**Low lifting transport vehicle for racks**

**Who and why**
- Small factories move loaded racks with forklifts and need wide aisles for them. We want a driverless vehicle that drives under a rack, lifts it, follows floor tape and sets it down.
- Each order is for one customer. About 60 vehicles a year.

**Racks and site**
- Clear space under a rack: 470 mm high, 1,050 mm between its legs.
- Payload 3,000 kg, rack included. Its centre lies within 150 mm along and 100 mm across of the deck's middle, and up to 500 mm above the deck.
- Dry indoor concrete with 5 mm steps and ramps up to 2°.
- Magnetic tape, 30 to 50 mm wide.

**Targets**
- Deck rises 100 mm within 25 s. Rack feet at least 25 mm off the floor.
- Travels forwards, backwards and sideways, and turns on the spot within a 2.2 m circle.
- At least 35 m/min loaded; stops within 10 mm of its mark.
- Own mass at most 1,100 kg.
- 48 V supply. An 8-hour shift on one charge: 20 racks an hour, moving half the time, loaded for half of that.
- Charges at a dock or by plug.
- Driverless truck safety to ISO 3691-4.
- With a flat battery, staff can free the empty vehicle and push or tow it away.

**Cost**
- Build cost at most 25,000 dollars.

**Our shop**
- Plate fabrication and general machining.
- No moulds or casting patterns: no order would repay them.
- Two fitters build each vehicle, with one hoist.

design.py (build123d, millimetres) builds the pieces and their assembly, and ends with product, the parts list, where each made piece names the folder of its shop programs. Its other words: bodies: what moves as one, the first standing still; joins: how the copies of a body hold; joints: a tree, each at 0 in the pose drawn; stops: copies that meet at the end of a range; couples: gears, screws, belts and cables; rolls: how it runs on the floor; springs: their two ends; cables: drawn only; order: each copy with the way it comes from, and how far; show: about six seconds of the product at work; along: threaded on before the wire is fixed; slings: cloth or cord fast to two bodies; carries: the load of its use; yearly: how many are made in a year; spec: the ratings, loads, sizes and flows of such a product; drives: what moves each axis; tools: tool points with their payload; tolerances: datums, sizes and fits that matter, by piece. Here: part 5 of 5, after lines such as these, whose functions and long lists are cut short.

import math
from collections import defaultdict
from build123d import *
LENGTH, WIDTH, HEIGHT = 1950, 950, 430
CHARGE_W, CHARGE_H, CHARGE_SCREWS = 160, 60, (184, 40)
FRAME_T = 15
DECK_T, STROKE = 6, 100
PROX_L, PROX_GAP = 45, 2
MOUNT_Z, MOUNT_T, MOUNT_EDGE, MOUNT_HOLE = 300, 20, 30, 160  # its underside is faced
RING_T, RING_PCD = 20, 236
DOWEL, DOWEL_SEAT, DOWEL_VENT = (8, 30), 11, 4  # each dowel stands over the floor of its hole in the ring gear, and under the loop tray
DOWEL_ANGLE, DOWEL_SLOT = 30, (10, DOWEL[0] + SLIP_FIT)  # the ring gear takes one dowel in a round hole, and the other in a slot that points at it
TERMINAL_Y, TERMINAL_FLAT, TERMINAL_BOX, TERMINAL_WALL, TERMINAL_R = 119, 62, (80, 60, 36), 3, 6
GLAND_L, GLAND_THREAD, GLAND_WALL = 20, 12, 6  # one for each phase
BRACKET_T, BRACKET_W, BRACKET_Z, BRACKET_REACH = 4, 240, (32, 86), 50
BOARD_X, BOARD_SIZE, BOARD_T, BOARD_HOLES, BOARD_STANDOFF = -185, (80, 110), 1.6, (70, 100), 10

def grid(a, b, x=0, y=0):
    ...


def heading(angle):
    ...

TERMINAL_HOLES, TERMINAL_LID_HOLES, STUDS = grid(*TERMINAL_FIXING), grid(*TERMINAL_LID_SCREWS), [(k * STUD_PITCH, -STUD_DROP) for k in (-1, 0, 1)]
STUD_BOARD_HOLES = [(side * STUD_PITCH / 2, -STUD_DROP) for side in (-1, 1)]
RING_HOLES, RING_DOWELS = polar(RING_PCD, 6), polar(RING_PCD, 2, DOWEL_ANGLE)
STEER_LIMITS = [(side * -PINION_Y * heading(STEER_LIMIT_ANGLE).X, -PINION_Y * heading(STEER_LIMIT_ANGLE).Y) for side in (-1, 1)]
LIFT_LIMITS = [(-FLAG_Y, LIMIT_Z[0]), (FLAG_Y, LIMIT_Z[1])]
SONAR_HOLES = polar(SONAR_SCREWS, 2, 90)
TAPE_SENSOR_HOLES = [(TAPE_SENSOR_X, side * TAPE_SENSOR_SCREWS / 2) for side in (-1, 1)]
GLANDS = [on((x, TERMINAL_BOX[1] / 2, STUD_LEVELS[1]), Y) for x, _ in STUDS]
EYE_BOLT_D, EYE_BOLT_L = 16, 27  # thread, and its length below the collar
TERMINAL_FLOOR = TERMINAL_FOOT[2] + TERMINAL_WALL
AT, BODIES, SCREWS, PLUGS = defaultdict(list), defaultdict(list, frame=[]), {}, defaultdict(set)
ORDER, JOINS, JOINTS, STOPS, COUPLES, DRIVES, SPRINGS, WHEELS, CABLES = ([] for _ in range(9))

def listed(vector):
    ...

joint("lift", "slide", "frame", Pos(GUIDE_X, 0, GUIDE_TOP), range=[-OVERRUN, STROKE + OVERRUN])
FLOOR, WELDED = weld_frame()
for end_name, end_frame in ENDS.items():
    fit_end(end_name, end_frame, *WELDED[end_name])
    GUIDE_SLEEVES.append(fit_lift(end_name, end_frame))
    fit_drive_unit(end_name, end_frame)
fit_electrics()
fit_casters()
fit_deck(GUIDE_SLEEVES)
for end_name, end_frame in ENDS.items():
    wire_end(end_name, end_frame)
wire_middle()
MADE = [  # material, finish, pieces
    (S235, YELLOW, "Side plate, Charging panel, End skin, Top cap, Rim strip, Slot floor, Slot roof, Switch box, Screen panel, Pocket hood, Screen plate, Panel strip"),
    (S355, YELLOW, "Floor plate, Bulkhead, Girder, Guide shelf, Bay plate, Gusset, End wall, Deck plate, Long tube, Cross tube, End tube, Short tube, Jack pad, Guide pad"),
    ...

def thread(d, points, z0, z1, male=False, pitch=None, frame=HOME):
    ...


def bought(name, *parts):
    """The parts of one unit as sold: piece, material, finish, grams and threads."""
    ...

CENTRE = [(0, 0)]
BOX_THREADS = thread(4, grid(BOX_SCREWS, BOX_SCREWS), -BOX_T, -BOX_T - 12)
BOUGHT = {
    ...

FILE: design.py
    **bought("motor terminal box 80 x 60 x 36, die-cast, three entries M12 x 1.5",
             ("Terminal box", "aluminium", "aluminium", 155, thread(4, TERMINAL_LID_HOLES, TERMINAL_BOX[2], TERMINAL_BOX[2] - 12), thread(4, STUD_BOARD_HOLES, TERMINAL_FLOOR, 0),
              *[thread(GLAND_THREAD, CENTRE, 0, -GLAND_WALL, pitch=1.5, frame=gland) for gland in GLANDS])),
    **bought("motor terminal board with three M5 studs and nuts, 63 A", ("Terminal board", "bakelite", "black plastic", 5), ("Terminal stud", "brass", "brass", 9)),
    **bought("lid 80 x 60 for a motor terminal box, with gasket", ("Terminal lid", "aluminium", "aluminium", 38)),
    **bought("cable gland M12 x 1.5, cable 3.5 to 7", ("Motor gland", "brass", "nickel", 13, thread(GLAND_THREAD, CENTRE, 0, -GLAND_WALL, True, 1.5))),
    **bought("eye bolt DIN580 M16, 700 kg, steel C15E, zinc-plated", ("Eye bolt", "steel", "zinc steel", 273, thread(EYE_BOLT_D, CENTRE, 0, -EYE_BOLT_L, True))),
    "Circlip": {"bought": "circlip DIN471 14 x 1", "material": "spring steel", "finish": "blackened steel", "grams": 0.7, "flexible": True},
    **bought("progressive hollow polyurethane spring 52 x 35, free length 110, soft lip of 3 N/mm for 15 mm, then 375 N/mm", ("Load spring", "rubber, polyurethane", "#c87814 rubber", 130)),
    **bought("rubber grommet for a 12 mm hole, 1.5 mm panel", ("Grommet", "rubber", "black rubber", 1)),
    **bought("ribbed rubber cable sleeve for an 8 mm hole, 5 long", ("Lead bush", "rubber", "black rubber", 0.4)),
    **bought("ribbed rubber cable sleeve for a 16 mm hole, 15 long, slit", ("Cable bush", "rubber", "black rubber", 2.7)),
    **bought("self-adhesive rubber edge trim 17 x 4, cut from the roll", ("Edge trim", "rubber EPDM", "black rubber", 17)),
    **bought("self-adhesive foam strip 25 x 6, 300 long", ("Strap foam", "foam", "black foam", 6)),
    **bought("split cable clamp for six cables of 4 to 10, rubber lined, strain relief", ("Cable clamp", "pa6", "black plastic", 25)),
    "Wave washer": {"bought": "wave spring washer for bearing 6202, 34.6 x 29 x 0.4, 60 N", "material": "spring steel", "finish": "bright steel", "grams": 0.9, "flexible": True},
    **bought("parallel key DIN6885 A 8 x 7 x 20, steel C45", ("Rotor key", "steel C45", "bright steel", 8)),
    **bought("split cable cleat for five cables, strain relief", ("Cable cleat", "pa6", "black plastic", 16)),
    **bought("parallel key DIN6885 A 5 x 5 x 20, steel C45", ("Key", "steel C45", "bright steel", 3.7)),
    **bought("shaft end washer 8.4 x 32 x 2", ("Washer M8", "steel", "zinc steel", 12)),
    **bought("shaft end washer 8.4 x 32 x 5, steel C45", ("Stop washer", "steel C45", "zinc steel", 29)),
    **bought("wrapped composite bush 40 x 44 x 40", ("Guide bush", "mild steel strip with sintered bronze and PTFE lining", "tin-plated steel", 79)),
    **bought("wrapped composite bush 25 x 28 x 25", ("Rod bush", "mild steel strip with sintered bronze and PTFE lining", "tin-plated steel", 23)),
    **bought("spring-loaded twin-wheel swivel castor, two crowned wheels 125 x 60 of polyurethane on cast iron, 1400 kg rolling, 2500 kg in an emergency stop, 2800 kg static, preload 1.2 kN, "
             "250 N/mm at the wheel, solid stop after 8, plate 175 x 140, height 200",
             ("Caster plate", "steel", "zinc steel", 2300), ("Caster fork", "steel", "zinc steel", 3310), ("Caster arm", "steel", "zinc steel", 2870),
             ("Caster spring", "rubber, polyurethane", "#c87814 rubber", 60),
             ("Caster centre", "cast iron", "#2394ac paint", 1880), ("Caster tread", "polyurethane", "#d41414 plastic", 235)),
    **bought("pleated bellows 1594 x 926, closed 60, open 180, coated fabric", ("Bellows", "fabric", "black fabric", 1400)),
    **bought("safety edge bumper 50 x 22, curved R1150, two channels", ("Bumper", "rubber EPDM", "black rubber", 900)),
    **bought("touch screen operator panel 7 inch, 24 V 8 W", ("Screen", "ABS", "black plastic", 520), ("Screen glass", "glass", "#0aa0f8 plastic", 80)),
    **bought("mounting clip for operator panels", ("Screen clip", "steel", "zinc steel", 8)),
    **bought("emergency stop button 22 mm, red collar, flat 40 mm head, latching, 2 NC", ("Stop button", "pa6", "#c80a0a plastic", 14, thread(22, CENTRE, -0.5, -14, True, 1.5)),
             ("Stop head", "pa6", "#d80a0a plastic", 14), ("Stop contacts", "pa6", "grey plastic", 28)),
    **bought("legend plate 60 for an emergency stop", ("Stop legend", "PC", "#f2ee0c plastic", 3)),
    **bought("panel nut M22 x 1.5", ("Panel nut", "pa6", "grey plastic", 4, thread(22, CENTRE, 0, 6, pitch=1.5))),
    **bought("Wi-Fi puck aerial 2.4 and 5 GHz, M22", ("Aerial", "ABS", "black plastic", 45, thread(22, CENTRE, 0, -24, True, 1.5))),
    **bought("blanking plug 22 mm, M22", ("Blanking plug", "ABS", "black plastic", 10, thread(22, CENTRE, 0, -24, True, 1.5))),
    **bought("warning sounder, 24 V 1 W, 90 dB", ("Sounder", "ABS", "black plastic", 180)),
    **bought("battery isolator switch 60 V DC 150 A, detented", ("Isolator", "pa6", "yellow plastic", 420, BOX_THREADS),
             ("Isolator spindle", "brass", "brass", 70), ("Isolator handle", "pa6", "#d80a0a plastic", 25)),
    **bought("panel charging socket 60 V DC 50 A, two poles and two pilot contacts, keyed", ("Charging socket", "pa6", "red plastic", 260, BOX_THREADS)),
    **bought("self-adhesive LED strip 5 mm, blue, 24 V 1 W", ("Lamp strip", "polyimide", "white plastic", 2)),
    **bought("ultrasonic distance sensor 24 mm, flange with brass inserts, 24 V 0.5 W", ("Sonar", "PBT", "#6a6a6a plastic", 40, thread(3, SONAR_HOLES, 0, -6))),
    **bought("safety laser scanner 270 degrees, IEC 61496 type 3, PL d, two OSSD outputs, switched fields to 2 m, 24 V 6 W", ("Scanner", "aluminium", "#1eb4c0 paint", 560), ("Scanner window", "PC", "black plastic", 40)),
    **bought("flush key switch 22 mm, two positions, 2 NO and 2 NC, 24 V 4 A", ("Release switch", "pa6", "black plastic", 20, thread(22, CENTRE, -0.5, -14, True, 1.5)), ("Release barrel", "brass", "nickel", 20)),
    **bought("charging contact plate 60 V 60 A, two poles and a dock sensor", ("Charge block", "pa6", "black plastic", 300, thread(4, grid(*CHARGE_SCREWS), 0, -14)), ("Charge bar", "copper", "copper", 112)),
    **bought("inductive proximity switch M12 x 1, 4 mm, 24 V", ("Proximity switch", "brass", "nickel", 25, thread(12, CENTRE, 0, PROX_L - 5, True, 1))),
    **bought("lock nut M12 x 1, 17 across flats", ("Switch nut", "brass", "nickel", 4, thread(12, CENTRE, 0, 4, pitch=1))),
    **bought("magnetic tape guide sensor, 16 points, CANopen, 24 V 1.5 W", ("Tape sensor", "aluminium", "black paint", 280, thread(4, TAPE_SENSOR_HOLES, BRACKET_Z[1] - BRACKET_T, BRACKET_Z[1] - BRACKET_T - 10))),
    **bought("RFID tag reader 125 kHz, 24 V 2 W", ("Tag reader", "ABS", "black plastic", 160)),
    **bought("passive sensor box, 8 sockets M8 and a trunk, 24 V 4 A", ("Sensor box", "PBT", "grey plastic", 240)),
    **bought("battery LiFePO4 48 V 100 Ah in a steel case, with lifting eyes, protection (BMS), thermistors and CAN port, 150 A", ("Battery", "steel case", "dark blue paint", 50000)),
    **bought("servo drive 48 V 40 A, 80 A peak, CANopen, two-channel safe stop 1 and safe torque off, encoder output, safe brake output with a release input", ("Traction drive", "aluminium", "black paint", 1100)),
    **bought("servo drive 48 V 12 A, 30 A peak, CANopen, two-channel safe torque off, encoder output", ("Steering drive", "aluminium", "black paint", 700)),
    **bought("servo drive 48 V 20 A, 50 A peak, CANopen, torque limit, two-channel safe torque off, brake output", ("Lift drive", "aluminium", "black paint", 750)),
    **bought("distribution terminal block 160 A, branch fuses 50, 25, 15 and 5 A, fused 24 V and signal terminals", ("Terminal block", "pa6", "grey plastic", 520)),
    **bought("DC contactor 150 A, coil 24 V 3 W with suppressor, mirror contact", ("Contactor", "pa6", "black plastic", 430)),
    **bought("five-way fuse holder with bolted fuses 125, 50, 15, 15 and 5 A, 80 V DC", ("Fuse holder", "pa6", "black plastic", 420)),
    **bought("dual ideal diode module 80 V 60 A, two inputs and one output", ("Charge diodes", "aluminium", "aluminium", 220)),
    **bought("precharge relay, coil 24 V 1 W with feedback contact, and resistor 47 ohm 50 W", ("Precharge unit", "aluminium", "aluminium", 180)),
    **bought("DC-DC converter 48 V to 24 V 240 W, two decoupled inputs", ("Converter", "aluminium", "aluminium", 650)),
    **bought("industrial Wi-Fi client, 24 V 5 W", ("Radio", "aluminium", "dark grey paint", 450)),
    **bought("AGV vehicle controller, CANopen and Ethernet, 24 V 10 W", ("Vehicle controller", "aluminium", "dark grey paint", 750)),
    **bought("safety controller PL d, two channels, delayed outputs, motion monitor for four encoders (safe stop 1, safely limited speed), 24 V 9 W", ("Safety controller", "pa6", "yellow plastic", 620)),
    **bought("brake chopper for a 48 V bus, on at 57 V, with resistor 1.5 ohm, 2.2 kW for 2 s and 50 W steady, thermal cut-out", ("Brake chopper", "aluminium", "aluminium", 380)),
    **bought("spacer sleeve 6.4 x 12 x 15", ("Spacer sleeve", "steel", "zinc steel", 9.5)),
    **bought("hexagon standoff M3 x 10, male-female", ("Standoff", "brass", "brass", 2, thread(3, CENTRE, 0, -6, True), thread(3, CENTRE, BOARD_STANDOFF, BOARD_STANDOFF - 7))),
    **{f"{piece} bearing {ring} ring": {"bought": "BEARING " + size} for piece, size in (("Front", "6004"), ("Rear", "6003")) for ring in ("inner", "outer")},
    "Dowel": {"bought": "ISO2338 8x30"},
    "Thin nut M8": {"bought": "ISO4035 M8"},
    "Thin nut M16": {"bought": "ISO4035 M16"},
    "Set screw": {"bought": "ISO4026 M3x4"},
    "Coupling screw": {"bought": "ISO4026 M5x12"},
    **{piece: {"bought": f"{standard} M{d}x{length}"} for piece, (standard, d, length) in SCREWS.items()},
}
BOUGHT["Countersunk screw M5x12"]["finish"] = "zinc steel"
FINE_THREADS = {piece: {"threads": thread(12, holes, 0, t, pitch=1)} for piece, holes, t in (("Wheel plate", STEER_LIMITS, MOUNT_T), ("Bulkhead", LIFT_LIMITS, FRAME_T))}
RING_FACE, RING_BORE, RING_DOWEL_HOLE = [0, RING_PCD / 2, RING_T], [0, 0, RING_T / 2], [*RING_DOWELS[0], RING_T - DOWEL_SEAT / 2]
RING_SLOT_ENDS = [listed(Vector(*RING_DOWELS[1], RING_T - DOWEL_SEAT / 2) + heading(DOWEL_ANGLE) * (side * (DOWEL_SLOT[0] - DOWEL_SLOT[1]) / 2)) for side in (-1, 1)]
STEERING = lambda angle: {"front steering": angle, "rear steering": angle}

product = {
    "name": "Double steering wheel lifting AGV",
    "yearly": 60,
    "pieces": {**{piece: {"folder": piece.lower().replace(" ", "_"), "material": material, "finish": finish, **FINE_THREADS.get(piece, {})}
                  for material, finish, pieces in MADE for piece in pieces.split(", ")}, **BOUGHT},
    "bodies": dict(BODIES),
    # Every screw in metal goes in with medium thread locker, which is not listed as a join
    "joins": JOINS,
    # The ring gear's bore takes the slewing bearing; the band of the slot's round ends holds for its width.
    "tolerances": {"Ring gear": {"general": "ISO 2768-mK", "datums": [RING_FACE, RING_BORE, RING_DOWEL_HOLE],
                                 "features": [{"at": RING_BORE, "size": "H7"}, {"at": RING_DOWEL_HOLE, "size": "H7"}, *[{"at": at, "d": DOWEL_SLOT[1], "size": "JS9"} for at in RING_SLOT_ENDS]]}},
    "joints": JOINTS,
    "stops": STOPS,
    "couples": COUPLES,
    "drives": DRIVES,
    "springs": SPRINGS,
    "slings": [["Bellows-1", "frame", "lift"]],
    "rolls": {"along": [1, 0, 0], "wheels": WHEELS},
    "tools": [{"on": "Deck plate-1", "at": [0, 0, HEIGHT], "payload_kg": 3000}],
    # The load's centre lies within 150 along and 100 across of the deck's middle, and at most 500 above it.
    "carries": [{"on": ["Deck plate-1"], "newtons": 29400}],
    # 48 V, 110 A at most, not earthed to the frame: battery > 125 A fuse > isolator > two contactors in series > both terminal blocks (25 mm2).
    #   From each block, plus and minus: traction drive (34 A, 63 A peak, 10 mm2, 50 A fuse), lift drive (14 A at its torque limit, 4 mm2, 25 A fuse)
    #   and steering drive (10 A, 2.5 mm2, 15 A fuse).
    # Precharge, 1 A: behind the first contactor > 5 A fuse > precharge unit > 5 A fuse of the terminal block (2.5 mm2), so it bridges only the second.
    #   The safety controller closes the first contactor, the precharge relay and then the second, each by a yellow lead with coil and feedback contact.
    # 48 V, 40 A charging: side contacts and rear socket, each through its own diode, so that neither is live from the other or from the battery
    #   > charging contactor > 50 A fuse > battery (10 mm2). The socket's pilot contacts and the dock sensor close the contactor and bar travel.
    # 24 V, 10 A: converter > terminal blocks > controllers, radio, screen, board, sensor boxes and the drives' brake outputs. One input is fed behind the
    #   isolator and the other from the diodes, each by a 15 A fuse (4 mm2): a charger or a rescue pack in the socket wakes a vehicle whose battery has cut off.
    # Brake release: the key switch in the charging panel opens the stop circuit and puts 24 V on both traction brakes, so that the vehicle can be pushed or towed.
    # Traction motor: three orange phases of 10 mm2 end on the studs of its terminal box, and three brown leads of 4 mm2 go on to the winding; brake, encoder
    #   and thermistor share the green cable, which ends under the brake cover. All pass up the mast and round the loop tray.
    # Steering and lift servos: one hybrid cable each for phases and encoder, and for the lift servo's brake. Each drive reads the two switches of its own axis and end.
    # Lift: the encoders stop it at 0 and 100, short of the hard stops. Both drives stop if the two ends differ by 2, if a switch comes 1 off its count,
    #   or if their currents together show more than 3,300 kg; an overloaded deck is then lowered again.
    # Each scanner: its own eight-core lead to the safety controller, for supply, two safety outputs and the choice of field.
    # Each end's bumper, stop button, tape sensor, outer sonars and lamps: sensor box > trunk > terminal block. Side tape sensors and inner sonars: terminal block.
    #   From each terminal block a yellow lead takes bumper, stop button and sonars to the safety controller.
    # Battery data, tag reader, screen and radio: vehicle controller. Lamps and sounder: output board.
    # Each drive: a yellow twelve-core lead from the safety controller, with two channels of safe stop and safe torque off. On it the traction and steering drives
    #   pass their encoders' signals back; the motion monitor checks the two wheels' speeds against each other. No stop depends on the purple bus cable.
    # Stop buttons, bumpers and scanners start the drives' own ramp of 1 m/s2, which the monitor watches: if the speed leaves it, at standstill, or after 0.8 s,
    #   torque goes off and the brakes close. Laden, the ramp takes 300 from 40 m/min. The protective field reaches 900 past the bumper and holds without ramp or monitor:
    #   78 of response, 533 in 0.8 s, 33 until the brakes bite, 130 on them and 100 for the scanner's error. The vehicle goes on when the field is clear.
    # Sideways, the end walls shade the scanners, which see 189 degrees. Once either wheel is steered more than 20 degrees, the monitor limits the speed to 0.3 m/s
    #   (ISO 3691-4, travel without detection of persons), the ramp is 0.5 m/s2, lamps and sounder warn, and the four sonars of the leading side stop it within 400.
    # Braking: 880 J from full speed, 1.7 kW at most into the bus. The battery takes it; above 57 V the chopper does (38 A, 4 mm2, 25 A slow fuse of the near block).
    #   A button or bumper also drops both contactors, 1 s later, when the ramp is over; the screen then asks for a reset.
    # The side bays breathe through the gaps beside the floor plate: the vehicle is for dry floors indoors.
    # Cables that run side by side are tied into looms, and the ties are not drawn
    "cables": CABLES,
    "order": ORDER,
    "show": [{"move": {"roll": -500}, "seconds": 1.5}, {"move": {"lift": STROKE}, "seconds": 1.5}, {"move": STEERING(90), "seconds": 1},
             {"move": STEERING(0), "seconds": 1}, {"move": {"roll": 0}, "seconds": 1.5}, {"move": {"lift": 0}, "seconds": 1.5}],
    "spec": {"size": [LENGTH, WIDTH, HEIGHT], "grams": 950000, "volts": 48, "run_hours": 8},
}
